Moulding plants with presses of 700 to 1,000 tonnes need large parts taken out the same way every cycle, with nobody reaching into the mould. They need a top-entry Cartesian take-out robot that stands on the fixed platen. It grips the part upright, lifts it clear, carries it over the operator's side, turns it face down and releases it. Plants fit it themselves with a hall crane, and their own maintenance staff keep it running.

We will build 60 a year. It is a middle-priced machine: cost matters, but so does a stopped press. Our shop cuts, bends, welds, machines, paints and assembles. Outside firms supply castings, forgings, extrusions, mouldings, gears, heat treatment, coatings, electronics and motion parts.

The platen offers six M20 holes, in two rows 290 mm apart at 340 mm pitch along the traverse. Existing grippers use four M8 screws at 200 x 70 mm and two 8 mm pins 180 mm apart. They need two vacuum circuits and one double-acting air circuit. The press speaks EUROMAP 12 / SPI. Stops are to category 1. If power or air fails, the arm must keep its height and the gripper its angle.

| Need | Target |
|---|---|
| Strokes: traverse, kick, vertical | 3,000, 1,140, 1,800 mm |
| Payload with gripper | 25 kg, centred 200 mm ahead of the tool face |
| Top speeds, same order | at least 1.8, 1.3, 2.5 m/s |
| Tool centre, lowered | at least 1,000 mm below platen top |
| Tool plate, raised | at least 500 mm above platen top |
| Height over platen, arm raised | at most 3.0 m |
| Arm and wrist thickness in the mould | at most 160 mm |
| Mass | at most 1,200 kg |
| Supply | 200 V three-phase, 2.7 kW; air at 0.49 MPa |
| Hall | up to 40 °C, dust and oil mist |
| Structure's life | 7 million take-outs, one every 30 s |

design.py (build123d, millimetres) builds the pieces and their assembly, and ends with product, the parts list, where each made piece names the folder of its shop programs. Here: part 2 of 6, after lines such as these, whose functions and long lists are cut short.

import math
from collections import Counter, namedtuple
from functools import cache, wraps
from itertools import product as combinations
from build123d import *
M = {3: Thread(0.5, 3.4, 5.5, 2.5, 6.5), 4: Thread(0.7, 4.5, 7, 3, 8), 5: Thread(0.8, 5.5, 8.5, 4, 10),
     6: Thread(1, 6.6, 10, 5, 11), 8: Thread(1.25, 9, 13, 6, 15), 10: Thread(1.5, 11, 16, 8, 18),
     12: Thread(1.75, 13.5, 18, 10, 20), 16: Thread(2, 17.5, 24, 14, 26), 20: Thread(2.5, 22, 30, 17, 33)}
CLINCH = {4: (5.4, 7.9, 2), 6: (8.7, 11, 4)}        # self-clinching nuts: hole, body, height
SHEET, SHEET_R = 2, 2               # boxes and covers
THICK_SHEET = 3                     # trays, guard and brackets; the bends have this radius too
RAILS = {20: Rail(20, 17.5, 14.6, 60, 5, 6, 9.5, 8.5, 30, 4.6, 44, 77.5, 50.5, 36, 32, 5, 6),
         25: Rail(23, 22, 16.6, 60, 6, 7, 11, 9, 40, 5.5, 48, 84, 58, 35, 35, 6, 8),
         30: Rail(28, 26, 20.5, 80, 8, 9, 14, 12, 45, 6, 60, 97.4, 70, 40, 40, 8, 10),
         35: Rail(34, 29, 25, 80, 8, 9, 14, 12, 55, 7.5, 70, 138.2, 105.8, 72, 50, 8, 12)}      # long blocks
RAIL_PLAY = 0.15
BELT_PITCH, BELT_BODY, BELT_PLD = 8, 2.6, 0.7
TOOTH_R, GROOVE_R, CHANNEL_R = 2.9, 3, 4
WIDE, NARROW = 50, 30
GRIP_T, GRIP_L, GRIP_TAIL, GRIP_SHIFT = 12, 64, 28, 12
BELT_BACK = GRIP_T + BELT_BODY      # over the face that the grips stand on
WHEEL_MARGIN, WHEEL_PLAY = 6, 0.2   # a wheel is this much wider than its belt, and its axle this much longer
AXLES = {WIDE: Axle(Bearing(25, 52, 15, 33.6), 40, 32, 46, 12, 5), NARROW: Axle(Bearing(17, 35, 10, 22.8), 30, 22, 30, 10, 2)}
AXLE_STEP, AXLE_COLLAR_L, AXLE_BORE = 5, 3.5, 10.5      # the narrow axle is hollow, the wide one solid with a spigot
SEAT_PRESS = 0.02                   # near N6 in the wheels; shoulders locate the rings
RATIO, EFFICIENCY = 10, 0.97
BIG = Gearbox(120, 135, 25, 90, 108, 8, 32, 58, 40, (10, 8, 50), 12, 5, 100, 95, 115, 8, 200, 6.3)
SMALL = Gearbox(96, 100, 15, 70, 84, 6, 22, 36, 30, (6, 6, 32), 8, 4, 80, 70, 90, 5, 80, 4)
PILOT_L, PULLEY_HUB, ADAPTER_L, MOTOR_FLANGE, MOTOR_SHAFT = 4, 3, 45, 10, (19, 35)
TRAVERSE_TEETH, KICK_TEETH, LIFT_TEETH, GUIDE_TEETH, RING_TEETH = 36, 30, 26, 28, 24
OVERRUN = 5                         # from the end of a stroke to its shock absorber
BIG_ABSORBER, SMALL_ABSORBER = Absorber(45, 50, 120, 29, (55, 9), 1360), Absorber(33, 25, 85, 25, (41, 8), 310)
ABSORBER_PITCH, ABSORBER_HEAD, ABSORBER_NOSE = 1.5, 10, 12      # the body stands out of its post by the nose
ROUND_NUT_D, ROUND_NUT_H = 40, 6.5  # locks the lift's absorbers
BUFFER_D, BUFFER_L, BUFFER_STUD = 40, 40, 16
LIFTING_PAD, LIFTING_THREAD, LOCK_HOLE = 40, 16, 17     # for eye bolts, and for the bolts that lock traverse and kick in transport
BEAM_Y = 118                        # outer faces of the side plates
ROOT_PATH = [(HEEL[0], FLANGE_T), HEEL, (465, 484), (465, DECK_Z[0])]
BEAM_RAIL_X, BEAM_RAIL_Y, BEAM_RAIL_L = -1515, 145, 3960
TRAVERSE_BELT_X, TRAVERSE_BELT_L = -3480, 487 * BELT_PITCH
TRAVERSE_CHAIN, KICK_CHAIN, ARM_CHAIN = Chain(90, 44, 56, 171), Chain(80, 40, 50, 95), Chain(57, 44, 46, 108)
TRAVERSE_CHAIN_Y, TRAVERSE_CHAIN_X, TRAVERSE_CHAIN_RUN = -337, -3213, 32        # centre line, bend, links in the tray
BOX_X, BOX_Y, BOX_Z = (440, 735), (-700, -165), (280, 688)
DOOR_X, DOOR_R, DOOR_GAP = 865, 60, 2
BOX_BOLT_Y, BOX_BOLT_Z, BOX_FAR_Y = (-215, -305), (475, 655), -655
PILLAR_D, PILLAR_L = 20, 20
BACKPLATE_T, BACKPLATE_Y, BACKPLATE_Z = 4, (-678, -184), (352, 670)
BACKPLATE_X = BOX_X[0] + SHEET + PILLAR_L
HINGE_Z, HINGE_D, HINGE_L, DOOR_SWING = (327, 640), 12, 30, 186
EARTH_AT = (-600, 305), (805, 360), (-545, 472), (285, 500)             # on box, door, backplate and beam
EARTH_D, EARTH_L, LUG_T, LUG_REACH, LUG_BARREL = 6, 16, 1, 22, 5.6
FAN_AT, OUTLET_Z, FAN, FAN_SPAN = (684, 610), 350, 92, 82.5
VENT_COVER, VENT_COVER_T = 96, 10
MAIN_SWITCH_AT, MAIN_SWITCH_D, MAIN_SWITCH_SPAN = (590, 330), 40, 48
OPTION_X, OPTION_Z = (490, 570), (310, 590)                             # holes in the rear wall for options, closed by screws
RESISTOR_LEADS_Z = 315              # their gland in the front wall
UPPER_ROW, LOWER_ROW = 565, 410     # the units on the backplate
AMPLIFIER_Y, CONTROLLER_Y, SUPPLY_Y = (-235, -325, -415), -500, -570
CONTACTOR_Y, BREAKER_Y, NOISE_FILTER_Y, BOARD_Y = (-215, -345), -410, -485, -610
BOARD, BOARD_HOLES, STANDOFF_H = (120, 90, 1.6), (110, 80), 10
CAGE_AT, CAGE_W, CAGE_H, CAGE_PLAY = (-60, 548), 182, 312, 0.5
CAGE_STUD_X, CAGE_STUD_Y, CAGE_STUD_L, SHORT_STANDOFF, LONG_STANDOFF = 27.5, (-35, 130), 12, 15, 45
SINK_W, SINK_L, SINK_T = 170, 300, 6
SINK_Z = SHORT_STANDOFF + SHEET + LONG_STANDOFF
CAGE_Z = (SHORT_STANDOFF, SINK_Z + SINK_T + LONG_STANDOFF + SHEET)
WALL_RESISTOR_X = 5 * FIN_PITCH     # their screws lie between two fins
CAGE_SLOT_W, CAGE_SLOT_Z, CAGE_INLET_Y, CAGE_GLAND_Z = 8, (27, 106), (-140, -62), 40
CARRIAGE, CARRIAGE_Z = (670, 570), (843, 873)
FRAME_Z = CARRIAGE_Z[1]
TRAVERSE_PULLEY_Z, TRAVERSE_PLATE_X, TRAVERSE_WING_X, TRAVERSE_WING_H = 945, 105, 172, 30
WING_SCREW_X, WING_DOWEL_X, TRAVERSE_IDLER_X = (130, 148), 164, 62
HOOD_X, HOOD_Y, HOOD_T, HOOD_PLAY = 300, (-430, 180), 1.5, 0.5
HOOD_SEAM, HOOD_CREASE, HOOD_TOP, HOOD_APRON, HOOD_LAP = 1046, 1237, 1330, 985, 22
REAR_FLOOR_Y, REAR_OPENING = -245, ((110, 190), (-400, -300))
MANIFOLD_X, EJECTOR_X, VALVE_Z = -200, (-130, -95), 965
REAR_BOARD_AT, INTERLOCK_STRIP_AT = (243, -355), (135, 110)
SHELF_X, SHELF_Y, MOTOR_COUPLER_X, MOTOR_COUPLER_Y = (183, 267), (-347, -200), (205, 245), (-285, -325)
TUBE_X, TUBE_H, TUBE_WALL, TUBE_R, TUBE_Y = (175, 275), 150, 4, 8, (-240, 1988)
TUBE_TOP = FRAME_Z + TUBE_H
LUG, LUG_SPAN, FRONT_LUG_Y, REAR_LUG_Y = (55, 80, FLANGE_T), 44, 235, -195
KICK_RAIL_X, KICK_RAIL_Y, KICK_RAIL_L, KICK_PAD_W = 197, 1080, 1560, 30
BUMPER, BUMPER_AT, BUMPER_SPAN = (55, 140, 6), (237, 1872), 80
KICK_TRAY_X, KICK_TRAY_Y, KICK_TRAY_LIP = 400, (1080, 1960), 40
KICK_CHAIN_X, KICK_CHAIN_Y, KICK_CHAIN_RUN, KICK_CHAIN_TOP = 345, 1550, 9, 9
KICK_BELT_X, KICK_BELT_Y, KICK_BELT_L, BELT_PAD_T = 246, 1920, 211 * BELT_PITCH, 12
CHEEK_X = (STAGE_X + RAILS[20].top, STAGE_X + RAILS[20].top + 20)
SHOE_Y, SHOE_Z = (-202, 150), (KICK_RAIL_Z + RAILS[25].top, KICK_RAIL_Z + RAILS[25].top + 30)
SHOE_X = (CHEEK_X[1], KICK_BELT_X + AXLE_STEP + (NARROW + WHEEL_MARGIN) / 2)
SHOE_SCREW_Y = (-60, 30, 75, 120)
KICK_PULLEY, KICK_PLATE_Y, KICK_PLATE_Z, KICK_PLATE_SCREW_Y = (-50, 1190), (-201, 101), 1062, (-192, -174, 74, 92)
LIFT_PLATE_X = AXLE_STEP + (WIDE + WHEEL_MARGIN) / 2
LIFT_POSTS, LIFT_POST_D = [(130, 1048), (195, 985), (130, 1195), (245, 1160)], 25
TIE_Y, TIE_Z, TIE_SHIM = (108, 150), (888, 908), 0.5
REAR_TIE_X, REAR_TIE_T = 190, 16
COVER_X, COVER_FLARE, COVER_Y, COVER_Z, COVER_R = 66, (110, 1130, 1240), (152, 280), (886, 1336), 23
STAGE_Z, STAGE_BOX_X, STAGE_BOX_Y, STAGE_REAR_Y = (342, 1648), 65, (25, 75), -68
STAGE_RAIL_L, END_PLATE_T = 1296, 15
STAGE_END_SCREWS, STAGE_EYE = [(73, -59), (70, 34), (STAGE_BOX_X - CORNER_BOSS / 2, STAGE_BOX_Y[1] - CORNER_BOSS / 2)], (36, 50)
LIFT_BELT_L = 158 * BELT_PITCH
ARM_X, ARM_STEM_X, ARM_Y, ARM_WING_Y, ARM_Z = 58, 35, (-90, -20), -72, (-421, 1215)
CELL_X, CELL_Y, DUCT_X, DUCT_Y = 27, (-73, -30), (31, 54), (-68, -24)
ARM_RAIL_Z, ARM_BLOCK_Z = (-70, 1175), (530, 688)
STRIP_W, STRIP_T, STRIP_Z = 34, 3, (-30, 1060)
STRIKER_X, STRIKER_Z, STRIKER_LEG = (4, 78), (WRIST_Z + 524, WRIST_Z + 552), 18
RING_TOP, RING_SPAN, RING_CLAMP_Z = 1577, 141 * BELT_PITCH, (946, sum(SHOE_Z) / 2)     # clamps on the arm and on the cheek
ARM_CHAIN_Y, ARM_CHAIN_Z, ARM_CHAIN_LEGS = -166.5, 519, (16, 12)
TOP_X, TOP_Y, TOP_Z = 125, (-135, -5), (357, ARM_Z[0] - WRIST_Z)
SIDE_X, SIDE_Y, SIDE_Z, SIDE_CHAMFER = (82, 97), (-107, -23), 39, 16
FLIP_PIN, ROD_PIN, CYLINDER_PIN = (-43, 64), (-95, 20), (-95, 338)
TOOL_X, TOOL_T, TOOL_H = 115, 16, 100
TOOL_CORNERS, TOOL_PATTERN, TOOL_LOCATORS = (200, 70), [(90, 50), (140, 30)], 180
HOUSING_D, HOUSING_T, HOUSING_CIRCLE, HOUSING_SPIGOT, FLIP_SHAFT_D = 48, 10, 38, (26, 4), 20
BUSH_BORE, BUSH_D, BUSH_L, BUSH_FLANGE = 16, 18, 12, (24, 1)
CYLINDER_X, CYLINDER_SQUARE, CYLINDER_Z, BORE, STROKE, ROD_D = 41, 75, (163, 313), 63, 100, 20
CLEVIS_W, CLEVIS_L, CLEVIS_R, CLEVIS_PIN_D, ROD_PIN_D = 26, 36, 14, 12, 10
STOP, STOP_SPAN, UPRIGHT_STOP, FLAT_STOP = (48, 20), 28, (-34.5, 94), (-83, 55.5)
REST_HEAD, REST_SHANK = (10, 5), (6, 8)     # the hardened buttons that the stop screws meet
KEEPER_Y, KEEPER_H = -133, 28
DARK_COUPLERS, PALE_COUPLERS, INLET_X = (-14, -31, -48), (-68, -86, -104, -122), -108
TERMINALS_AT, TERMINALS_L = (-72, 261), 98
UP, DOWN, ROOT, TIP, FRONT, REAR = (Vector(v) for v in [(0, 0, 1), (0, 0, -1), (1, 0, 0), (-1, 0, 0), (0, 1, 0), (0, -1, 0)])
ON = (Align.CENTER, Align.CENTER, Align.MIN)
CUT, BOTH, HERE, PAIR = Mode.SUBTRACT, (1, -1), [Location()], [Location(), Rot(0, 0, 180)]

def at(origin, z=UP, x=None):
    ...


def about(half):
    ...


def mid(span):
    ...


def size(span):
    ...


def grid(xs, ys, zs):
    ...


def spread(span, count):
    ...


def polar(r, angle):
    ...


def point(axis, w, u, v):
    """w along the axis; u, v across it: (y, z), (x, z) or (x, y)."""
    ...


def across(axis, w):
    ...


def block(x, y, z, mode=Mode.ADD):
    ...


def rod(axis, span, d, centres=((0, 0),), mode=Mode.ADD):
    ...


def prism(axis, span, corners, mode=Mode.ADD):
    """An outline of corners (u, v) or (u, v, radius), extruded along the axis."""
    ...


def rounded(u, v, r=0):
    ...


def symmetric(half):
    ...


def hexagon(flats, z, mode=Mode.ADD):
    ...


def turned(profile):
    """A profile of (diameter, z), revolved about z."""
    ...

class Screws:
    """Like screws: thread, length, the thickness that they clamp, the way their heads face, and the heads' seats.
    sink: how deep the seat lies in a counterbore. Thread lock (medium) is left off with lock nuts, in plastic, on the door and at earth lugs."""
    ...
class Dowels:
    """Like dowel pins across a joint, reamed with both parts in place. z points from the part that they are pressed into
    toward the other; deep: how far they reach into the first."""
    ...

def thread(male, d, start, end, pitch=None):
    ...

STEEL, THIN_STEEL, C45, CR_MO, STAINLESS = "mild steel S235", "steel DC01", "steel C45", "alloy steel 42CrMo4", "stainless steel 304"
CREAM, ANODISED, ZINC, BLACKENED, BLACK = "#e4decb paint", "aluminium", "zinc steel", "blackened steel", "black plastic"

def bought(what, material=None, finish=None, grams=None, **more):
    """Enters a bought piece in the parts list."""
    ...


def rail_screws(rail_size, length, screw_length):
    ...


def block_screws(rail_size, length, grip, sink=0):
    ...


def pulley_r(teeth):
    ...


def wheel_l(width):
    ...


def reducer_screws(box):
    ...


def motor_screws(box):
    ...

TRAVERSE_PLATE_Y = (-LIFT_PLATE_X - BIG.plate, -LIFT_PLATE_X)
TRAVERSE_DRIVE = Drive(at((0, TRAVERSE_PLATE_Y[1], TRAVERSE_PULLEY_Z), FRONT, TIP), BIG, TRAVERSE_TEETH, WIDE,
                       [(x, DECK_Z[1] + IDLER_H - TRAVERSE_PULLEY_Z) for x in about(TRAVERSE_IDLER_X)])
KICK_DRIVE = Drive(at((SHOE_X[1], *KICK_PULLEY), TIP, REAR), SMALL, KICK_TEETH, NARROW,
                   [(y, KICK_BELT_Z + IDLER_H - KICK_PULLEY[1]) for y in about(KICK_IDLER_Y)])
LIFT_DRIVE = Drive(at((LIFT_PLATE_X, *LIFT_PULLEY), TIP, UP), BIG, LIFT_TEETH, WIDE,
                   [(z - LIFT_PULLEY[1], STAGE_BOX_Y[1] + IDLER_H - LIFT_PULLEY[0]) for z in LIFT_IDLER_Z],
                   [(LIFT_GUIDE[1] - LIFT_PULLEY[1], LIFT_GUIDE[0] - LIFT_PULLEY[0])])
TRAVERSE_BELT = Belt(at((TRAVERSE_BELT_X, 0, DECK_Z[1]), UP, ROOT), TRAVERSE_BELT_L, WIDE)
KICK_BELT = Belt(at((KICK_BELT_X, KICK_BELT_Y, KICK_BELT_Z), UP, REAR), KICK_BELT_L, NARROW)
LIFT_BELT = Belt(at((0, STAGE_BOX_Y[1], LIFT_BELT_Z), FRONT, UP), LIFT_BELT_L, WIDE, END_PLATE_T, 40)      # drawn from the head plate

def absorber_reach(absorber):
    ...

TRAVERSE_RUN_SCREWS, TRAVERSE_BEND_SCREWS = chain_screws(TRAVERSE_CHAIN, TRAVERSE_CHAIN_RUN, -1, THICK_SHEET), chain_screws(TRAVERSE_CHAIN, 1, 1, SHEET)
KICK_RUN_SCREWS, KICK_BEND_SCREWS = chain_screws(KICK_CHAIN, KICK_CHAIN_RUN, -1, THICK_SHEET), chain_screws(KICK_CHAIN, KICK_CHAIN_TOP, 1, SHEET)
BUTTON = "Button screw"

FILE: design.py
BOX_FAR_BOLTS = Screws(8, 10, SHEET, TIP, grid(BOX_X[0], BOX_FAR_Y, BOX_BOLT_Z), BUTTON)
PILLARS = [at(p, ROOT) for p in grid(BOX_X[0] + SHEET, (*BOX_BOLT_Y, BOX_FAR_Y), BOX_BOLT_Z)]
BACKPLATE_SCREWS = Screws(8, 12, BACKPLATE_T, UP, [(0, 0, PILLAR_L + BACKPLATE_T)], BUTTON).on(*PILLARS)
FAN_PLACE = at((FAN_AT[0], BOX_Y[1] - SHEET, FAN_AT[1]), REAR, ROOT)
VENT_COVERS = [at((FAN_AT[0], BOX_Y[1], z), FRONT, ROOT) for z in (FAN_AT[1], OUTLET_Z)]
FAN_SCREWS, OUTLET_SCREWS = (Screws(4, length, VENT_COVER_T + SHEET + fan, UP, grid(about(FAN_SPAN / 2), about(FAN_SPAN / 2), VENT_COVER_T), BUTTON,
                                    thread_lock=False).on(cover) for cover, length, fan in zip(VENT_COVERS, (45, 20), (25, 0)))
MAIN_SWITCH = at((MAIN_SWITCH_AT[0], BOX_Y[1], MAIN_SWITCH_AT[1]), FRONT, ROOT)
MAIN_SWITCH_SCREWS = Screws(4, 12, 4 + SHEET, UP, grid(about(MAIN_SWITCH_SPAN / 2), about(MAIN_SWITCH_SPAN / 2), 4), BUTTON, thread_lock=False).on(MAIN_SWITCH)
HINGES = [Pos(BOX_X[1] + DOOR_GAP / 2, BOX_Y[0] - HINGE_D / 2 - 1, z) for z in HINGE_Z]
DOOR_SCREWS = Screws(6, 10, THICK_SHEET + SHEET, FRONT, grid(BOX_X[1] - 18, BOX_Y[1] + THICK_SHEET, [mid(BOX_Z) + z for z in about(40)]),
                     BUTTON, thread_lock=False)
# Earth: a stud each in box, door and backplate, and a screw in the beam; the paint is kept off under their lugs.
BOX_STUD, BACKPLATE_STUD = (at((x, *place), ROOT, FRONT) for x, place in [(BOX_X[0], EARTH_AT[0]), (BACKPLATE_X, EARTH_AT[2])])
DOOR_STUD, BEAM_EARTH = (at((x, y, z), way, ROOT) for (x, z), y, way in [(EARTH_AT[1], BOX_Y[0], FRONT), (EARTH_AT[3], -BEAM_Y, REAR)])
BOX_LUGS = [BOX_STUD * Pos(0, 0, SHEET + i * LUG_T) * Rot(0, 0, 60 * i) for i in range(4)]
DOOR_LUG, BACKPLATE_LUG, BEAM_LUG = DOOR_STUD * Pos(0, 0, SHEET) * PAIR[1], BACKPLATE_STUD * Pos(0, 0, BACKPLATE_T) * PAIR[1], BEAM_EARTH * Rot(0, 0, -90)
EARTH_SCREW = Screws(EARTH_D, 8, LUG_T, UP, [(0, 0, LUG_T)], thread_lock=False).on(BEAM_EARTH)
STANDOFFS = Screws(3, 6, 0, UP, grid(about(BOARD_HOLES[0] / 2), about(BOARD_HOLES[1] / 2), 0))
BOARD_SCREWS = Screws(3, 6, BOARD[2], UP, grid(about(BOARD_HOLES[0] / 2), about(BOARD_HOLES[1] / 2), STANDOFF_H + BOARD[2]))
Case = namedtuple("Case", "width high deep")
CASES = {"amplifier": Case(80, 150, 170), "controller": Case(60, 150, 140), "supply": Case(45, 150, 120), "resistor": Case(40, 150, 30),
         "contactor": Case(45, 90, 85), "breaker": Case(60, 90, 70), "filter": Case(66, 90, 60),
         "wall resistor": Case(50, 294, 18), "manifold": Case(70, 130, 50), "ejector": Case(24, 130, 60)}
CASE_EAR, CASE_EAR_T = 14, 3
MANIFOLD_SOCKETS = 5                # the supply block and four valves


def case_screws(kind, length=8):
    return Screws(4, length, CASE_EAR_T, UP, grid(0, about((CASES[kind].high - CASE_EAR) / 2), CASE_EAR_T))


def wall_screws(kind, places):
    """From outside, through a sheet wall and the unit's ears, to lock nuts."""
    return Screws(4, 12, SHEET + CASE_EAR_T, DOWN, grid(0, about((CASES[kind].high - CASE_EAR) / 2), -SHEET), BUTTON, thread_lock=False).on(*places)


def on_backplate(y, z):
    return at((BACKPLATE_X + BACKPLATE_T, y, z), ROOT, FRONT)


MOUNTS = {"amplifier": [on_backplate(y, UPPER_ROW) for y in AMPLIFIER_Y], "controller": [on_backplate(CONTROLLER_Y, UPPER_ROW)],
          "supply": [on_backplate(SUPPLY_Y, UPPER_ROW)], "contactor": [on_backplate(y, LOWER_ROW) for y in CONTACTOR_Y],
          "breaker": [on_backplate(BREAKER_Y, LOWER_ROW)], "filter": [on_backplate(NOISE_FILTER_Y, LOWER_ROW)]}
UNIT_SCREWS = Screws(4, 8, CASE_EAR_T, ROOT, [p.position for kind, places in MOUNTS.items() for p in case_screws(kind).on(*places).places])
BOX_BOARD = on_backplate(BOARD_Y, LOWER_ROW)
OPTION_SCREWS = Screws(4, 12, SHEET, REAR, grid(OPTION_X, BOX_Y[0], OPTION_Z), BUTTON, thread_lock=False)
# The braking resistors shed their heat outside the box, on a heat sink in a slotted cage. Four stacks of standoffs carry tray, heat sink and guard.
CAGE = at((ROOT_PATH[-1][0], *CAGE_AT), ROOT, FRONT)
BEAM_STUDS, TRAY_STUDS, SINK_STUDS = (Screws(6, CAGE_STUD_L, grip, UP, grid(about(CAGE_STUD_X), CAGE_STUD_Y, z + grip))
                                      for z, grip in [(0, 0), (CAGE_Z[0], SHEET), (SINK_Z, SINK_T)])
CAGE_SCREWS = Screws(6, 12, SHEET, UP, grid(about(CAGE_STUD_X), CAGE_STUD_Y, CAGE_Z[1]), BUTTON)
SINK = CAGE * at((0, 0, SINK_Z), REAR, ROOT)
*WALL_RESISTORS, KICK_RESISTOR = (CAGE * at((x, 0, SINK_Z), DOWN, TIP) for x in (*about(WALL_RESISTOR_X), 0))
RESISTOR_SCREWS = Screws(4, 10, CASE_EAR_T, TIP, [p.position for kind, places in [("wall resistor", WALL_RESISTORS), ("resistor", [KICK_RESISTOR])]
                                                  for p in case_screws(kind).on(*places).places], thread_lock=False)      # too hot for thread lock
CAGE_GLAND = CAGE * at((0, -CAGE_H / 2, CAGE_GLAND_Z), REAR, ROOT)
RESISTOR_GLAND_AT = (CAGE_GLAND.position.X, RESISTOR_LEADS_Z)
RESISTOR_GLAND = at(point("Y", BOX_Y[1], *RESISTOR_GLAND_AT), FRONT, ROOT)

# ================================================================ screws of the carriage and kick frame
WING_SCREWS = Screws(10, 50, TRAVERSE_WING_H, UP, grid([s * x for s in BOTH for x in WING_SCREW_X], mid(TRAVERSE_PLATE_Y), FRAME_Z + TRAVERSE_WING_H))
WING_DOWELS = Dowels(8, 40, 15, UP, grid(about(WING_DOWEL_X), mid(TRAVERSE_PLATE_Y), FRAME_Z))
SKIRT_SCREWS = Screws(6, 12, SHEET, DOWN, grid(about(120), 266, CARRIAGE_Z[0] - SHEET))
LUGS = [Pos(s * x, y, FRAME_Z) for s in BOTH for x, y in [(TUBE_X[1] + LUG[0] / 2, FRONT_LUG_Y), (TUBE_X[0] - LUG[0] / 2, REAR_LUG_Y)]]
LUG_BOLTS = Screws(12, 50, LUG[2], UP, grid(0, about(LUG_SPAN / 2), LUG[2]))
LUG_DOWELS = Dowels(8, 40, 15, UP, [lug.position for lug in (LUGS[0], LUGS[3])])
BUMPERS = [at((x, BUMPER_AT[1], FRAME_Z), DOWN, ROOT) for x in about(BUMPER_AT[0])]
BUMPER_SCREWS = Screws(4, 10, BUMPER[2], UP, grid(0, about(BUMPER_SPAN / 2), BUMPER[2]), BUTTON)
KICK_TRAY_SCREWS = Screws(4, 8, THICK_SHEET, ROOT, grid(TUBE_X[1] + THICK_SHEET, spread((KICK_TRAY_Y[0] + 40, KICK_TRAY_Y[1] - 40), 6), FRAME_Z + 48), BUTTON)
WALL_X, WALL_Y = HOOD_X - HOOD_T - HOOD_PLAY, HOOD_Y[0] + HOOD_T + HOOD_PLAY        # outside of the rear box, under the hood
FLOOR_SCREWS = Screws(6, 12, SHEET, UP, grid((-250, -100, 100, 250), REAR_FLOOR_Y - 18, FRAME_Z + SHEET))
ROOT_CORNER_SCREWS, TIP_CORNER_SCREWS = (Screws(4, 8, 2 * SHEET, REAR, grid(s * (WALL_X - 18), WALL_Y, (900, 960, 1020)), BUTTON) for s in BOTH)
PANEL_SPACERS = [at((s * TUBE_X[1], y, mid((FRAME_Z, TUBE_TOP))), ROOT * s) for s in BOTH for y in (-180, 120)]
PANEL_SPACER_D, PANEL_SPACER_L = 14, WALL_X - SHEET - TUBE_X[1]
PANEL_SCREWS = Screws(4, 30, PANEL_SPACER_L + SHEET, UP, [(0, 0, PANEL_SPACER_L + SHEET)], BUTTON).on(*PANEL_SPACERS)

HOOD_SCREWS = Screws(4, 10, HOOD_T + HOOD_PLAY + SHEET, ROOT, grid(HOOD_X, about(240), HOOD_SEAM + HOOD_LAP / 2), BUTTON)
HOOD_ENDS = [Pos(0, mid(HOOD_Y), 0) * turn for turn in PAIR]
MANIFOLD, *EJECTORS = (at((x, WALL_Y + SHEET, VALVE_Z), FRONT, TIP) for x in (MANIFOLD_X, *EJECTOR_X))
VALVE_SCREWS = wall_screws("manifold", [MANIFOLD, *EJECTORS])
INTERLOCK_STRIP = at((*INTERLOCK_STRIP_AT, FRAME_Z), UP, FRONT)
SHELF_SCREWS = Screws(5, 8, THICK_SHEET, UP, grid(MOTOR_COUPLER_X, SHELF_Y[1] - 15, TUBE_TOP + THICK_SHEET))
MOTOR_COUPLERS = [Pos(p) for p in grid(MOTOR_COUPLER_X, MOTOR_COUPLER_Y, TUBE_TOP + THICK_SHEET)]
REAR_BOARD = at((*REAR_BOARD_AT, FRAME_Z + SHEET), UP, FRONT)

# ================================================================ screws of the kick carriage, stage and arm
ROOT_SHOE_SCREWS, TIP_SHOE_SCREWS = (Screws(8, 35, size(CHEEK_X), TIP * s, grid(s * CHEEK_X[0], SHOE_SCREW_Y, mid(SHOE_Z))) for s in BOTH)
KICK_PLATE_SCREWS = Screws(8, 35, SMALL.plate, ROOT, grid(SHOE_X[1] + SMALL.plate, KICK_PLATE_SCREW_Y, mid(SHOE_Z)))
TIE_SCREWS = Screws(8, 35, size(CHEEK_X), ROOT, grid(CHEEK_X[1], about(11), mid(TIE_Z))).on(*[Pos(0, mid(TIE_Y), 0) * m for m in PAIR])
TIE_SHIMS = [at((-CHEEK_X[0], mid(TIE_Y) + y, mid(TIE_Z)), ROOT, UP) for y in about(11)]
REAR_TIE_SCREWS = Screws(8, 30, REAR_TIE_T, REAR, grid([s * x for s in BOTH for x in (146, 166)], SHOE_Y[0] - REAR_TIE_T, mid(SHOE_Z)))
GUARD_SCREWS = Screws(5, 16, THICK_SHEET, FRONT, grid((-60, 0, 60), SHOE_Y[0] + THICK_SHEET, mid(SHOE_Z)), BUTTON)
LIFT_POST_L = CHEEK_X[0] - LIFT_PLATE_X - BIG.plate
LIFT_POST_SCREWS = Screws(10, 90, LIFT_POST_L + 14, ROOT, [(CHEEK_X[0] + 14, *p) for p in LIFT_POSTS], sink=6)
COVER_TOP_SCREWS = Screws(5, 12, SHEET, UP, grid(LIFT_PLATE_X + BIG.plate / 2, (160, 250), COVER_Z[1]), BUTTON)
COVER_FOOT_SCREWS = Screws(5, 12, SHEET, DOWN, grid(about(40), TIE_Y[1] - 9, COVER_Z[0]), BUTTON)
CHAIN_BRACKET_Y, CHAIN_BRACKET_X = (104, SHOE_Y[1]), (226, KICK_CHAIN_X + KICK_CHAIN.width / 2 + 5)
CHAIN_BRACKET_SCREWS = Screws(6, 12, SHEET, UP, grid(245, (115, 137), SHOE_Z[1] + SHEET))
FOOT_SCREWS, HEAD_SCREWS = (Screws(8, 35, END_PLATE_T, UP * way, [(s * x, y, z + way * END_PLATE_T) for s in BOTH for x, y in STAGE_END_SCREWS])
                            for z, way in zip(STAGE_Z, (-1, 1)))
STRIP_SCREWS = Screws(4, 10, STRIP_T, REAR, grid(0, ARM_Y[0] - STRIP_T, spread((STRIP_Z[0] + 20, STRIP_Z[1] - 20), 4)), BUTTON)
STRIKER_SCREWS = Screws(5, 10, THICK_SHEET, REAR, grid(STRIKER_X[0] + 8, ARM_Y[0] - THICK_SHEET, [mid(STRIKER_Z) + z for z in about(7)]))
ARM_BRACKET_Z = (STRIP_Z[1] + 10, STRIP_Z[1] + 70)
ARM_BRACKET_SCREWS = Screws(5, 10, THICK_SHEET, REAR, grid(about(12), ARM_Y[0] - THICK_SHEET, mid(ARM_BRACKET_Z)))

# ================================================================ screws of the wrist
SIDE_SCREWS = Screws(8, 30, 11, UP, grid(about(mid(SIDE_X)), [mid(SIDE_Y) + y for y in about(20)], TOP_Z[0] + 11), sink=9)
SIDE_DOWELS = Dowels(6, 24, 10, UP, grid(about(mid(SIDE_X)), [mid(SIDE_Y) + y for y in about(35)], TOP_Z[0]))
PLUG_SCREWS = Screws(8, 30, 11, DOWN, [(x, y, TOP_Z[1] - 11) for x, y in [(0, -41), (-15, -62), (15, -62)]], sink=9)
ARM_FRONT_SCREWS = Screws(8, 25, ARM_Y[1] - CELL_Y[1], FRONT, grid(about(19), ARM_Y[1], (TOP_Z[1] + 17, TOP_Z[1] + 49)))
KEEPER_SCREWS = Screws(6, 45, ARM_Y[0] - KEEPER_Y - 7, REAR, grid(about(12), KEEPER_Y + 7, TOP_Z[1] + KEEPER_H / 2), sink=7)
KEEPER_TOP_SCREWS = Screws(6, 40, KEEPER_H, UP, grid(about(26), KEEPER_Y + 10, TOP_Z[1] + KEEPER_H))
CLEVISES = [Pos(x, *CYLINDER_PIN) for x in about(CYLINDER_X)]
CLEVIS_TOP = TOP_Z[0] - CYLINDER_PIN[1]
CLEVIS_SCREWS = Screws(6, 25, 13, UP, grid(0, about(12), CLEVIS_TOP + 13), sink=7)
HOUSINGS = [at((s * (SIDE_X[0] - HOUSING_T), *FLIP_PIN), ROOT * s, REAR) for s in BOTH]
HOUSING_SCREWS = Screws(5, 20, HOUSING_T, DOWN, [polar(HOUSING_CIRCLE / 2, a) for a in (-90, 0, 90)])
# Stop blocks: x along the block, z off the side plate; the set screw lies along y.
STOPS = [at((s * SIDE_X[1], *centre), ROOT * s, way.cross(ROOT * s)) for s in BOTH for centre, way in [(UPRIGHT_STOP, FRONT), (FLAT_STOP, DOWN)]]
STOP_SCREWS = Screws(8, 20, 10, UP, grid(about(STOP_SPAN / 2), 0, 10), sink=STOP[1] - 10)
STOP_REACH_Y = -TOOL_T - REST_HEAD[1] - UPRIGHT_STOP[0]     # from the block's middle to the rest button
SET_SCREWS = Screws(8, 35, 0, REAR, [(0, STOP_REACH_Y - 35, STOP[1] / 2)], "Set screw", thread_lock=False)
RESTS = [at((s * (SIDE_X[1] + STOP[1] / 2), -TOOL_T, z), REAR) for s in BOTH for z in (UPRIGHT_STOP[1], FLIP_PIN[1] + FLAT_STOP[0] - FLIP_PIN[0])]
TOOL_DOWELS = Dowels(6, 16, 8, FRONT, grid(0, -TOOL_T, (12, 72)))
LOCATORS = Dowels(8, 0, 0, FRONT, grid(about(TOOL_LOCATORS / 2), 0, TOOL_H / 2))        # for the tool's own pins
TOOL_SCREWS = Screws(8, 20, 7, FRONT, grid(about(22), 7 - TOOL_T, (15, 42)), sink=9)
PIN_LOCKS = Screws(5, 10, 0, REAR, grid(about(20), ROD_PIN[0] - ROD_PIN_D / 2 - 10, ROD_PIN[1]), "Set screw")
SHAFT_LOCKS = Screws(5, 10, 0, REAR, grid(about(20), FLIP_PIN[0] - FLIP_SHAFT_D / 2 - 10, FLIP_PIN[1]), "Set screw")
ROD_PIN_X = CYLINDER_X + 7                      # outer faces of the rod ends' balls
PIN_END_SCREWS = Screws(6, 12, 1.6, ROOT, [(ROD_PIN_X + 1.6, 0, 0)], BUTTON).on(*[Pos(0, *ROD_PIN) * m for m in PAIR])
TERMINALS = at((-SIDE_X[1], *TERMINALS_AT), TIP, UP)
TERMINAL_SCREWS = Screws(4, 12, 5, UP, grid(about(TERMINALS_L / 2 - 5), 0, 5))
COUPLERS = [at((-TOP_X, y, mid(TOP_Z)), TIP, DOWN) for y in DARK_COUPLERS + PALE_COUPLERS]
INLETS = [Pos(INLET_X, y, TOP_Z[1]) for y in DARK_COUPLERS + PALE_COUPLERS]


# ================================================================ standard parts
@cache
def make_screw(kind, d, length):
    head, key = M[d].head, M[d].key
    with BuildPart() as screw:
        if kind == "Set screw":         # ISO 4026
            turned([(0, 0), (d, 0), (d, 0.6 - length), (d - 1.2, -length), (0, -length)])
            hexagon(d / 2, (0, -0.6 * d), CUT)
        elif kind == BUTTON:            # ISO 7380
            head, high = {4: 7.6, 5: 9.5, 6: 10.5, 8: 14}[d], 0.55 * d
            with BuildSketch(Plane.XZ):
                with BuildLine():
                    Polyline((0.45 * d, high), (0, high), (0, -length), (d / 2, -length), (d / 2, 0), (head / 2, 0), (head / 2, 0.3))
                    RadiusArc((0.45 * d, high), (head / 2, 0.3), 0.6 * head)
                make_face()
            revolve(axis=Axis.Z)
            hexagon(0.62 * d, (high, 0.45 * high), CUT)
        else:                           # ISO 4762
            turned([(0, d), (head - d / 6, d), (head, 11 * d / 12), (head, 0), (d, 0), (d, -length), (0, -length)])
            hexagon(key, (d, 0.45 * d), CUT)
    return screw.part


@cache
def make_dowel(d, length):
    with BuildPart() as dowel:      # ISO 2338, m6
        turned([(0, 0), (0.8 * d, 0), (d, 0.1 * d), (d, length - 0.1 * d), (0.8 * d, length), (0, length)])
    return dowel.part


def nut(d, flats, high):
    with BuildPart() as body:
        hexagon(flats, (0, high))
        rod("Z", (0, high), d, mode=CUT)
    return body.part


def ring(bore, outside, z):
    with BuildPart() as body:
        rod("Z", z, outside)
        rod("Z", z, bore, mode=CUT)
    return body.part


def outer_ring(bore, outside, width, inner):
    race, shield = outside - (inner - bore), 0.3
    with BuildPart() as body:
        turned([(outside, 0), (outside, width), (race, width), (race, width - shield), (inner + 0.1, width - shield),
                (inner + 0.1, shield), (race, shield), (race, 0)])
    return body.part


@bought("ISO4032 M5")
def make_clamp_nut():
    return nut(5, 8, 4.7)


@bought("ISO4032 M8")
def make_stop_nut():
    return nut(8, 13, 6.8)


@bought(f"ISO4035 M{LIFTING_THREAD}")
def make_parking_nut():
    return nut(LIFTING_THREAD, 24, 8)


@bought("ISO4035 M6")
def make_jack_nut():
    return nut(6, 10, 3)


def nylon_nut(d, flats, steel, high):
    with BuildPart() as body:
        hexagon(flats, (0, steel))
        rod("Z", (steel, high), flats - 0.5)
        rod("Z", (0, high), d, mode=CUT)
    return body.part


@bought("ISO10511 M3")
def make_standoff_nut():
    return nylon_nut(3, 5.5, 2.4, 4)


@bought("ISO10511 M4")
def make_case_nut():
    return nylon_nut(4, 7, 3.2, 5)


@bought("ISO10511 M5")
def make_chain_nut():
    return nylon_nut(5, 8, 4.7, 6.2)


def clinch_nut(d):
    hole, outside, high = CLINCH[d]
    with BuildPart() as body:
        turned([(d, -0.9), (hole, -0.9), (hole, 0), (outside, 0), (outside, high), (d, high)])
    return body.part


@bought("CLINCH M4")
def make_panel_nut():
    return clinch_nut(4)


@bought("CLINCH M6")
def make_door_nut():
    return clinch_nut(6)


@bought(f"STUD M{EARTH_D}x{EARTH_L}")
def make_earth_stud():
    with BuildPart() as stud:
        turned([(0, 0), (EARTH_D, 0), (EARTH_D, EARTH_L - 0.6), (EARTH_D - 1.2, EARTH_L), (0, EARTH_L)])
    return stud.part


@bought(f"ISO10511 M{EARTH_D}")
def make_earth_nut():
    return nylon_nut(EARTH_D, 10, 5.2, 7)


@bought(f"ring terminal M{EARTH_D} for 2.5 mm2, tinned", "copper", "steel", 2)
def make_earth_lug():
    with BuildPart() as lug:
        rod("Z", (0, LUG_T), 12)
        block((0, LUG_REACH / 2 + 2), about(2), (0, LUG_T))
        rod("X", (LUG_REACH / 2, LUG_REACH), LUG_BARREL, [(0, LUG_BARREL / 2)])
        rod("X", (LUG_REACH / 2 + 3, LUG_REACH), 4, [(0, LUG_BARREL / 2)], CUT)
        rod("Z", (0, LUG_T), EARTH_D + 0.4, mode=CUT)
    return lug.part


@bought("ISO4035 M10")
def make_rod_nut():
    return nut(10, 16, 5)


@bought("ISO7089 M6")
def make_pin_washer():
    return ring(6.4, 12, (0, 1.6))


@bought("ISO7089 M10")
def make_axle_washer():
    return ring(10.5, 20, (0, 2))


@bought("thick washer DIN6340 M12", "steel", BLACKENED)
def make_thick_washer():
    return ring(13, 35, (0, AXLES[WIDE].washer))


@bought(f"shim ring DIN988 8 x 14 x {TIE_SHIM}, picked from 0.2 to 1 to suit the guides", "steel", "steel")
def make_tie_shim():
    return ring(8.1, 14, (0, TIE_SHIM))


def end_washer_sizes(box):
    return M[box.end_screw].clear, box.shaft + 12, box.washer


def end_washer_entry(box):
    return bought("shaft end washer {} x {} x {}, hardened".format(*end_washer_sizes(box)), "steel", BLACKENED)


def end_washer(box):
    bore, outside, thick = end_washer_sizes(box)
    return ring(bore, outside, (0, thick))


@end_washer_entry(BIG)
def make_big_pulley_washer():
    return end_washer(BIG)


@end_washer_entry(SMALL)
def make_small_pulley_washer():
    return end_washer(SMALL)


def inner_ring(bore, outside, width, inner):
    return ring(bore, inner, (0, width))


@bought("BEARING 6003")
def make_narrow_bearing_inner():
    return inner_ring(*AXLES[NARROW].bearing)


@bought("BEARING 6003")
def make_narrow_bearing_outer():
    return outer_ring(*AXLES[NARROW].bearing)


@bought("BEARING 6205")
def make_wide_bearing_inner():
    return inner_ring(*AXLES[WIDE].bearing)


@bought("BEARING 6205")
def make_wide_bearing_outer():
    return outer_ring(*AXLES[WIDE].bearing)


@bought(f"flanged composite bush {BUSH_BORE} x {BUSH_D} x {BUSH_L}, flange {BUSH_FLANGE[0]}", "mild steel strip with sintered bronze and PTFE lining", "tin-plated steel", 6.3)
def make_flip_bush():
    (flange, t), end = BUSH_FLANGE, BUSH_FLANGE[1] - BUSH_L
    with BuildPart() as bush:       # it is sold oversize, and takes its size from the housing
        turned([(BUSH_BORE, end), (BUSH_D - 0.4, end), (BUSH_D, end + 0.6), (BUSH_D, 0), (flange, 0), (flange, t), (BUSH_BORE + t, t), (BUSH_BORE, t / 2)])
    return bush.part


@bought(f"rest button {REST_HEAD[0]} x {REST_HEAD[1]}, shank {REST_SHANK[0]} n6, hardened and ground", "steel", BLACKENED)
def make_rest_button():
    (head, high), (d, length) = REST_HEAD, REST_SHANK
    with BuildPart() as button:
        turned([(0, -length), (d - 1, -length), (d + 0.02, 0.5 - length), (d + 0.02, 0), (head, 0), (head, high - 0.5), (head - 1, high), (0, high)])
    return button.part


@bought(f"cellular urethane buffer {BUFFER_D} x {BUFFER_L} on a steel plate, M8 stud", "rubber", "black rubber", 70, threads=[thread(True, 8, (0, 0, 0), (0, 0, -BUFFER_STUD))])
def make_buffer():
    with BuildPart() as buffer:
        turned([(0, -BUFFER_STUD), (8, -BUFFER_STUD), (8, 0), (BUFFER_D, 0), (BUFFER_D, BUFFER_L - 3), (BUFFER_D - 6, BUFFER_L), (0, BUFFER_L)])
    return buffer.part


def shock_absorber(absorber):
    """It is drawn in one piece, with its rod out"""
    d, tip, rod_d = absorber.d, absorber_reach(absorber) - OVERRUN, absorber.d // 3
    end, neck = ABSORBER_NOSE - absorber.length, tip - ABSORBER_HEAD
    with BuildPart() as unit:
        turned([(0, end), (d - 2, end), (d, end + 1), (d, ABSORBER_NOSE), (rod_d, ABSORBER_NOSE), (rod_d, neck),
                (absorber.head, neck), (absorber.head, tip - 1), (absorber.head - 2, tip), (0, tip)])
    return unit.part


def absorber_entry(absorber, grams):
    return bought(f"hydraulic safety shock absorber M{absorber.d} x {ABSORBER_PITCH}, stroke {absorber.stroke}, {absorber.joules} J", "steel", BLACKENED, grams,
                  threads=[thread(True, absorber.d, (0, 0, ABSORBER_NOSE), (0, 0, ABSORBER_NOSE - absorber.length), ABSORBER_PITCH)])


def absorber_nut_entry(absorber):
    return bought(f"lock nut M{absorber.d} x {ABSORBER_PITCH}, {absorber.nut[0]} across flats", "steel", BLACKENED,
                  threads=[thread(False, absorber.d, (0, 0, 0), (0, 0, absorber.nut[1]), ABSORBER_PITCH)])


@absorber_entry(BIG_ABSORBER, 1400)
def make_traverse_absorber():
    return shock_absorber(BIG_ABSORBER)


@absorber_entry(SMALL_ABSORBER, 480)
def make_kick_absorber():
    return shock_absorber(SMALL_ABSORBER)


@absorber_entry(SMALL_ABSORBER, 480)
def make_lift_absorber():
    return shock_absorber(SMALL_ABSORBER)


@absorber_nut_entry(BIG_ABSORBER)
def make_traverse_absorber_nut():
    return nut(BIG_ABSORBER.d, *BIG_ABSORBER.nut)


@absorber_nut_entry(SMALL_ABSORBER)
def make_kick_absorber_nut():
    return nut(SMALL_ABSORBER.d, *SMALL_ABSORBER.nut)


@bought(f"slotted round lock nut M{SMALL_ABSORBER.d} x {ABSORBER_PITCH}, {ROUND_NUT_D} across", "steel", BLACKENED,
        threads=[thread(False, SMALL_ABSORBER.d, (0, 0, 0), (0, 0, ROUND_NUT_H), ABSORBER_PITCH)])
def make_lift_absorber_nut():
    with BuildPart() as body:
        add(ring(SMALL_ABSORBER.d, ROUND_NUT_D, (0, ROUND_NUT_H)))
        with PolarLocations(ROUND_NUT_D / 2, 4):
            Box(3, 5, ROUND_NUT_H, align=ON, mode=CUT)
    return body.part


# ================================================================ profile rails
def rail_section(rail, play):
    w, n, h = rail.width / 2 + play, rail.waist / 2 + play, rail.high
    return symmetric([(w, -play), (w, 0.45 * h), (n, 0.58 * h), (n, 0.68 * h), (w, 0.8 * h), (w, 0.95 * h + play), (w - 0.05 * h, h + play)])


def guide_rail(rail_size, length):
    rail, holes = RAILS[rail_size], rail_screws(rail_size, length, 0)
    with BuildPart() as bar:
        prism("X", about(length / 2), rail_section(rail, 0))
        holes.bore(rail.hole, (-holes.grip, 0))
        holes.bore(rail.head, (0, rail.sink))
    return bar.part


def guide_block(rail_size):
    rail = RAILS[rail_size]
    with BuildPart() as body:
        block(about(rail.steel_l / 2), about(rail.block_w / 2), (rail.gap, rail.top))
        block(about(rail.block_l / 2), about(rail.block_w / 2 - 1), (rail.gap, rail.top - 2))       # end caps with wipers
        prism("X", about(rail.block_l / 2), rail_section(rail, RAIL_PLAY), CUT)
        block_screws(rail_size, 0, 0).bore(rail.thread, (-rail.deep, 0))
    return body.part


def rail_entry(rail_size, length):
    return bought(guide_name(rail_size), "steel", "steel", round({20: 2.2, 25: 3.2, 35: 6.3}[rail_size] * length))


def block_entry(rail_size):
    return bought(guide_name(rail_size), "steel", "steel", {20: 300, 25: 510, 30: 880, 35: 1920}[rail_size],
                  threads=block_screws(rail_size, 0, 0).threads(RAILS[rail_size].deep))


def guide_name(rail_size):
    return f"profile rail guide size {rail_size}, square ball blocks, C { {20: 17.8, 25: 26.5, 30: 38.7, 35: 60.2}[rail_size]} kN"


@rail_entry(35, BEAM_RAIL_L)
def make_traverse_rail():
    return guide_rail(35, BEAM_RAIL_L)


@rail_entry(25, KICK_RAIL_L)
def make_kick_rail():
    return guide_rail(25, KICK_RAIL_L)


@rail_entry(20, STAGE_RAIL_L)
def make_stage_rail():
    return guide_rail(20, STAGE_RAIL_L)


@bought(guide_name(30), "steel", BLACKENED, round(4.5 * size(ARM_RAIL_Z)))
def make_arm_rail():
    return guide_rail(30, size(ARM_RAIL_Z))


@block_entry(35)
def make_guide_block_35():
    return guide_block(35)


@block_entry(30)
def make_guide_block_30():
    return guide_block(30)


@block_entry(25)
def make_guide_block_25():
    return guide_block(25)


@block_entry(20)
def make_guide_block_20():
    return guide_block(20)


# ================================================================ belts and pulleys
def belt_entry(width, length, form="open"):
    return bought(f"timing belt HTD 8M, {width} wide, {length} long, {form}, high-flex steel cord", "rubber", "black rubber", flexible=True)


def belt_span(belt):
    """The belt from grip to grip. It is drawn straight on under the drive, and its bight is a piece of its own"""
    land = [(0, 0, GRIP_T)]
    for tooth in range(belt.length // BELT_PITCH):
        land += [((tooth + 0.5) * BELT_PITCH + TOOTH_R * x, 0, GRIP_T - TOOTH_R * z) for x, z in [(-1, 0), (0, 1), (1, 0)]]
    back = [land[-1], (belt.length, 0, GRIP_T), (belt.length, 0, BELT_BACK), (0, 0, BELT_BACK), land[0]]
    edges = [edge for i in range(0, len(land) - 1, 3) for edge in (Edge.make_line(*land[i:i + 2]), Edge.make_three_point_arc(*land[i + 1:i + 4]))]
    with BuildPart() as span:
        extrude(Pos(0, belt.width / 2, 0) * Face(Wire(edges + [Edge.make_line(a, b) for a, b in zip(back, back[1:])])), belt.width, dir=REAR)
    return span.part


def tooth_places(centre, teeth, angles):
    """Where the belt's teeth lie in a pulley's grooves, between two angles."""
    return [Pos(Vector(centre) + polar(pulley_r(teeth), a)) * Rot(0, 0, a)
            for a in (i * 360 / teeth for i in range(-teeth, teeth + 1)) if angles[0] <= a <= angles[1]]


def belt_teeth(places):
    with BuildSketch() as tooth:
        Circle(TOOTH_R)
        with Locations((BELT_BODY / 2, 0)):
            Rectangle(TOOTH_R, 2 * TOOTH_R, align=(Align.MIN, Align.CENTER), mode=CUT)
    return [place * tooth.sketch for place in places]


def belt_bight(drive):
    """The loop from the first idler over the toothed wheels to the second."""
    headings, start = drive.headings, AXLE_STEP + WHEEL_MARGIN / 2
    land, back = ([[centre + polar(r - side, h - 90) for h in (h0, (h0 + h1) / 2, h1)]
                   for (centre, r), h0, h1 in zip(drive.loop, headings, headings[1:])] for side in (0, BELT_BODY))
    teeth = [place for (centre, count), h0, h1 in zip(drive.toothed, headings[1:], headings[2:]) for place in tooth_places(centre, count, (h1 + 90, h0 + 90))]
    for a, b, heading in zip(land, land[1:], headings[1:]):
        teeth += [Pos(a[2] + polar(s, heading)) * Rot(0, 0, heading + 90)
                  for s in range(2 * BELT_PITCH, int((b[0] - a[2]).length) - BELT_PITCH, BELT_PITCH)]
    with BuildPart() as bight:
        with BuildSketch(Plane.XY.offset(start)):
            with BuildLine():
                for arcs in (land, back):
                    for arc in arcs:
                        ThreePointArc(*arc)
                    for a, b in zip(arcs, arcs[1:]):
                        Line(a[2], b[0])
                Line(land[0][0], back[0][0])
                Line(land[-1][2], back[-1][2])
            make_face()
            add(belt_teeth(teeth))
        extrude(amount=drive.width, dir=UP)
        split(bisect_by=across("Y", back[0][0].Y + 0.5), keep=Keep.BOTTOM)
    return bight.part


@belt_entry(WIDE, TRAVERSE_BELT_L + TRAVERSE_DRIVE.extra_belt())
def make_traverse_belt():
    return belt_span(TRAVERSE_BELT)


@belt_entry(WIDE, TRAVERSE_BELT_L + TRAVERSE_DRIVE.extra_belt())
def make_traverse_belt_bight():
    return belt_bight(TRAVERSE_DRIVE)


@belt_entry(NARROW, KICK_BELT_L + KICK_DRIVE.extra_belt())
def make_kick_belt():
    return belt_span(KICK_BELT)


@belt_entry(NARROW, KICK_BELT_L + KICK_DRIVE.extra_belt())
def make_kick_belt_bight():
    return belt_bight(KICK_DRIVE)


@belt_entry(WIDE, LIFT_BELT_L + LIFT_DRIVE.extra_belt())
def make_lift_belt():
    return belt_span(LIFT_BELT)


@belt_entry(WIDE, LIFT_BELT_L + LIFT_DRIVE.extra_belt())
def make_lift_belt_bight():
    return belt_bight(LIFT_DRIVE)


@belt_entry(NARROW, 2 * RING_SPAN + RING_TEETH * BELT_PITCH, "endless")
def make_doubling_belt():
    # Its teeth are drawn on the pulleys only
    r = pulley_r(RING_TEETH)
    with BuildPart() as belt:
        with BuildSketch():
            SlotCenterToCenter(RING_SPAN, 2 * (r + BELT_BODY))
            SlotCenterToCenter(RING_SPAN, 2 * r, mode=CUT)
            add(belt_teeth([turn * p for turn in PAIR for p in tooth_places((RING_SPAN / 2, 0), RING_TEETH, (-80, 80))]))
        extrude(amount=NARROW / 2, both=True)
    return belt.part


def toothed_wheel(teeth, width):
    r, length, flange = pulley_r(teeth), wheel_l(width), 2
    rod("Z", (flange, length - flange), 2 * r)
    rod("Z", (flange, length - flange), 2 * GROOVE_R, [tuple(polar(r, i * 360 / teeth))[:2] for i in range(teeth)], CUT)
    for z in (0, length - flange):
        rod("Z", (z, z + flange), 2 * r + 9)


def keyway_depth(box):
    return {8: 5, 6: 3.5}[box.key[1]]


def drive_pulley(drive):
    length, box = wheel_l(drive.width) + PULLEY_HUB, drive.box
    with BuildPart() as pulley:
        toothed_wheel(drive.teeth, drive.width)
        rod("Z", (0, length), box.shaft + 18)
        rod("Z", (0, length), box.shaft, mode=CUT)
        block((0, box.shaft / 2 + box.key[1] - keyway_depth(box) + 0.3), about(box.key[0] / 2), (0, length), CUT)
    return pulley.part


def pulley_entry(drive):
    return bought(f"timing pulley HTD 8M, {drive.teeth} teeth, {drive.width} mm belt, bore {drive.box.shaft}, keyway", "steel", BLACKENED)


@pulley_entry(TRAVERSE_DRIVE)
def make_traverse_pulley():
    return drive_pulley(TRAVERSE_DRIVE)


@pulley_entry(KICK_DRIVE)
def make_kick_pulley():
    return drive_pulley(KICK_DRIVE)


@pulley_entry(LIFT_DRIVE)
def make_lift_pulley():
    return drive_pulley(LIFT_DRIVE)


def toothed_idler(teeth, width):
    length, axle = wheel_l(width), AXLES[width]
    with BuildPart() as pulley:
        toothed_wheel(teeth, width)
        rod("Z", (0, length), axle.wheel_bore, mode=CUT)
        for z in (0, length - axle.bearing.width):
            rod("Z", (z, z + axle.bearing.width), axle.bearing.outside - SEAT_PRESS, mode=CUT)
    return pulley.part


@bought(f"timing idler pulley HTD 8M, {RING_TEETH} teeth, {NARROW} mm belt, bored for two 6003", "aluminium", "black paint")
def make_doubling_pulley():
    return toothed_idler(RING_TEETH, NARROW)


@bought(f"timing idler pulley HTD 8M, {GUIDE_TEETH} teeth, {WIDE} mm belt, bored for two 6205", "steel", BLACKENED)
def make_guide_pulley():
    return toothed_idler(GUIDE_TEETH, WIDE)


def key_bar(box):
    """DIN 6885 A; the origin is on the shaft's skin."""
    width, high, length = box.key
    with BuildSketch(Plane.YZ.offset(-keyway_depth(box))) as outline:
        SlotOverall(length, width, rotation=90)
    return outline.sketch, high


def parallel_key(box):
    with BuildPart() as key:
        extrude(*key_bar(box))
    return key.part

@bought("parallel key DIN6885 A 10 x 8 x 50", C45, "steel")
def make_big_key():
    return parallel_key(BIG)


@bought("parallel key DIN6885 A 6 x 6 x 32", C45, "steel")
def make_small_key():
    return parallel_key(SMALL)


# ================================================================ reducers and servo motors
# The output bearings, a pair of taper rollers, lie in the spigot, so the pulley begins 2 from their housing.
CARRIER_Z, HUB_D, END_THREAD = (-40, -28), 40, {12: 28, 8: 19}


def reducer_case(box):
    adapter, nose = (-box.length, ADAPTER_L - box.length), box.plate + AXLE_STEP - 2
    with BuildPart() as case:
        rod("Z", (adapter[1], 0), box.d)
        turned([(0, 0), (box.spigot - 0.03, 0), (box.spigot - 0.03, nose - 1), (box.spigot - 2, nose), (0, nose)])
        prism("Z", adapter, rounded(about(box.square / 2), about(box.square / 2), 6))
        rod("Z", (CARRIER_Z[1], nose), box.collar + 0.1, mode=CUT)
        rod("Z", (CARRIER_Z[0] - 13, CARRIER_Z[1]), HUB_D + 8.1, mode=CUT)
        rod("Z", (adapter[0], CARRIER_Z[0]), HUB_D + 0.1, mode=CUT)
        rod("Z", (adapter[0], adapter[0] + PILOT_L), box.pilot, mode=CUT)
        reducer_screws(box).tap()
        motor_screws(box).tap()
    return case.part


def output_end(box):
    return box.plate + AXLE_STEP + box.shaft_l


def reducer_output(box):
    end = output_end(box)
    shoulder, floor = end - box.shaft_l, end - END_THREAD[box.end_screw]
    with BuildPart() as shaft:
        turned([(0, CARRIER_Z[0]), (HUB_D + 8, CARRIER_Z[0]), (HUB_D + 8, CARRIER_Z[1] - 0.05), (box.collar, CARRIER_Z[1] - 0.05),
                (box.collar, shoulder), (box.shaft, shoulder), (box.shaft, end - 1), (box.shaft - 2, end),
                (box.end_screw, end), (box.end_screw, floor), (0, floor)])
        outline, high = key_bar(box)
        extrude(Pos(box.shaft / 2, 0, shoulder + box.shaft_l / 2) * outline, high, mode=CUT)
    return shaft.part


def reducer_input(box):
    mouth, top = PILOT_L + 2 - box.length, CARRIER_Z[0] - 0.1
    with BuildPart() as hub:
        turned([(MOTOR_SHAFT[0], mouth), (HUB_D, mouth), (HUB_D, top - 12.85), (HUB_D + 8, top - 12.85), (HUB_D + 8, top), (0, top),
                (0, MOTOR_SHAFT[1] + 2 - box.length), (MOTOR_SHAFT[0], MOTOR_SHAFT[1] + 2 - box.length)])
    return hub.part


def reducer_entry(box, grams, **more):
    return bought(f"planetary reducer size {box.d}, {RATIO}:1, {box.torque} N m, 5 arcmin, sealed, clamp hub input, "
                  f"shaft {box.shaft} x {box.shaft_l} in taper roller bearings, {box.radial} kN radial", "steel", "steel", grams, **more)


def case_threads(box):
    return reducer_screws(box).threads(17) + motor_screws(box).threads(17)


def output_threads(box):
    end = output_end(box)
    return [thread(False, box.end_screw, (0, 0, end), (0, 0, end - END_THREAD[box.end_screw]))]


@reducer_entry(BIG, 5800, threads=case_threads(BIG))
def make_big_reducer():
    return reducer_case(BIG)


@reducer_entry(BIG, 1300, threads=output_threads(BIG))
def make_big_reducer_output():
    return reducer_output(BIG)


@reducer_entry(BIG, 500)
def make_big_reducer_input():
    return reducer_input(BIG)


@reducer_entry(SMALL, 3000, threads=case_threads(SMALL))
def make_small_reducer():
    return reducer_case(SMALL)


@reducer_entry(SMALL, 550, threads=output_threads(SMALL))
def make_small_reducer_output():
    return reducer_output(SMALL)


@reducer_entry(SMALL, 300)
def make_small_reducer_input():
    return reducer_input(SMALL)


Motor = namedtuple("Motor", "power torque brake box length rotor plugs way")    # rotor: diameter, length; the side that the plugs stand on, the way they face
TRAVERSE_MOTOR = Motor("2 kW", 6.37, None, BIG, 185, (56, 110), 90, FRONT)
KICK_MOTOR = Motor("1 kW", 3.18, None, SMALL, 135, (46, 80), 90, FRONT)
LIFT_MOTOR = Motor("2.5 kW", 7.96, 10, BIG, 250, (50, 150), 0, REAR)
ENCODER_L, PLUG_RISE, ROTOR_Z = 32, 38, -18


def motor_entry(motor, finish, grams):
    brake = f", 24 V spring brake {motor.brake} N m" if motor.brake else ""
    return bought(f"AC servo motor {motor.power}, 200 V, {motor.torque} N m, 3000 rpm (5000 at most), 17-bit absolute encoder{brake}", "steel", finish, grams)


def motor_plugs(motor):
    """The mouths of the power plug and the encoder plug; z is the way that the cables leave."""
    side = motor.box.square / 2 + PLUG_RISE - 13
    return [Rot(0, 0, motor.plugs) * at((side, 0, z - motor.length), motor.way) * Pos(0, 0, 34) for z in (ENCODER_L + 45, ENCODER_L / 2)]


def motor_case(motor):
    box, half = motor.box, motor.box.square / 2
    cut = box.square * 0.31
    with BuildPart() as case:
        prism("Z", (-MOTOR_FLANGE, 0), rounded(about(half), about(half), 6))
        prism("Z", (ENCODER_L - motor.length, -MOTOR_FLANGE), symmetric([(half - cut, -half), (half, cut - half), (half, half - cut), (half - cut, half)]))
        rod("Z", (-motor.length, ENCODER_L - motor.length), box.square - 12)
        rod("Z", (0, PILOT_L - 1), box.pilot - 0.03)
        for mouth in motor_plugs(motor):
            with Locations(mouth):
                rod("Z", (-46, 0), 24)
            with Locations(Rot(0, 0, motor.plugs)):
                rod("X", (half - 10, half + PLUG_RISE - 13), 22, [(0, mouth.position.Z)])
        rod("Z", (ROTOR_Z - motor.rotor[1] - 15, PILOT_L), MOTOR_SHAFT[0] + 0.1, mode=CUT)
        rod("Z", (ROTOR_Z - motor.rotor[1] - 0.05, ROTOR_Z + 0.05), motor.rotor[0] + 1, mode=CUT)
        motor_screws(box).on(Pos(0, 0, box.length)).clear()
    return case.part


def motor_rotor(motor):
    with BuildPart() as rotor:
        rod("Z", (ROTOR_Z - motor.rotor[1] - 14, MOTOR_SHAFT[1]), MOTOR_SHAFT[0])
        rod("Z", (ROTOR_Z - motor.rotor[1], ROTOR_Z), motor.rotor[0])
    return rotor.part


@motor_entry(TRAVERSE_MOTOR, "black paint", 4000)
def make_traverse_motor():
    return motor_case(TRAVERSE_MOTOR)


@motor_entry(TRAVERSE_MOTOR, "steel", 2100)
def make_traverse_rotor():
    return motor_rotor(TRAVERSE_MOTOR)


@motor_entry(KICK_MOTOR, "black paint", 2200)
def make_kick_motor():
    return motor_case(KICK_MOTOR)


@motor_entry(KICK_MOTOR, "steel", 1000)
def make_kick_rotor():
    return motor_rotor(KICK_MOTOR)


@motor_entry(LIFT_MOTOR, "black paint", 5800)
def make_lift_motor():
    return motor_case(LIFT_MOTOR)


@motor_entry(LIFT_MOTOR, "steel", 2300)
def make_lift_rotor():
    return motor_rotor(LIFT_MOTOR)


# ================================================================ cable chains
# Links are drawn stiff. A chain that lies in a tray is two pieces, its lying run and its travelling bend
CHAIN_SIDE, CHAIN_BAR, CHAIN_STEP, CHAIN_THREAD = 8, 4, 1.5, 16


def chain_links(chain, lower, upper, anchors=()):
    r, half = chain.radius, chain.width / 2
    bend = round(math.pi * r / chain.pitch)
    pins = ([Vector(i * chain.pitch, -r) for i in range(lower, 0, -1)] + [polar(r, -90 - i * 180 / bend) for i in range(bend + 1)]
            + [Vector(i * chain.pitch, r) for i in range(1, upper + 1)])
    links = [(Pos((a + b) / 2) * Rot(0, 0, math.degrees(math.atan2((b - a).Y, (b - a).X))), (b - a).length) for a, b in zip(pins, pins[1:])]
    for chosen, outside in [(links, half - CHAIN_STEP), (links[::2], half)]:
        with BuildSketch() as plates:
            for place, length in chosen:
                with Locations(place):
                    SlotCenterToCenter(length, chain.high - (0 if chosen is links else 2))
        for z in (half - CHAIN_SIDE, -outside):
            extrude(Pos(0, 0, z) * plates.sketch, outside - half + CHAIN_SIDE, dir=UP)
    with Locations(*[place * Pos(0, y) for place, _ in links for y in about((chain.high - CHAIN_BAR) / 2 - 0.5)]):
        Box(0.6 * chain.pitch, CHAIN_BAR, chain.width - 2 * CHAIN_SIDE)
    for screws in anchors:
        with Locations(*screws.places):
            rod("Z", (-screws.grip - CHAIN_THREAD - 3, -screws.grip), 9.8)
        screws.bore(screws.d, (-screws.grip - CHAIN_THREAD, -screws.grip))


def chain_run(chain, links, screws):
    with BuildPart() as run:
        chain_links(chain, links, 0, [screws])
        split(bisect_by=across("Y", chain.high / 2 - chain.radius + 0.1), keep=Keep.TOP)
    return max(run.solids(), key=lambda solid: solid.volume)


def chain_bend(chain, links, screws):
    with BuildPart() as bend:
        chain_links(chain, 0, links, [screws])
        split(bisect_by=across("Y", chain.high / 2 - chain.radius + 0.5), keep=Keep.BOTTOM)
    return max(bend.solids(), key=lambda solid: solid.volume)


def chain_entry(chain, screws=None, threads=None):
    return bought(f"cable chain {chain.high} x {chain.width}, pitch {chain.pitch}, R{chain.radius}, with end links", "PA6-GF30", BLACK,
                  threads=screws.threads(CHAIN_THREAD) if screws else threads)


@chain_entry(TRAVERSE_CHAIN, TRAVERSE_RUN_SCREWS)
def make_traverse_chain_run():
    return chain_run(TRAVERSE_CHAIN, TRAVERSE_CHAIN_RUN, TRAVERSE_RUN_SCREWS)


@chain_entry(TRAVERSE_CHAIN, TRAVERSE_BEND_SCREWS)
def make_traverse_chain_bend():
    return chain_bend(TRAVERSE_CHAIN, 1, TRAVERSE_BEND_SCREWS)


@chain_entry(KICK_CHAIN, KICK_RUN_SCREWS)
def make_kick_chain_run():
    return chain_run(KICK_CHAIN, KICK_CHAIN_RUN, KICK_RUN_SCREWS)


@chain_entry(KICK_CHAIN, KICK_BEND_SCREWS)
def make_kick_chain_bend():
    return chain_bend(KICK_CHAIN, KICK_CHAIN_TOP, KICK_BEND_SCREWS)


@chain_entry(ARM_CHAIN)
def make_arm_chain():
    # It hangs between the chain guard and the arm's bracket; its bend travels with the middle stage, and it is drawn stiff there
    with BuildPart() as chain:
        chain_links(ARM_CHAIN, *ARM_CHAIN_LEGS)
    return chain.part
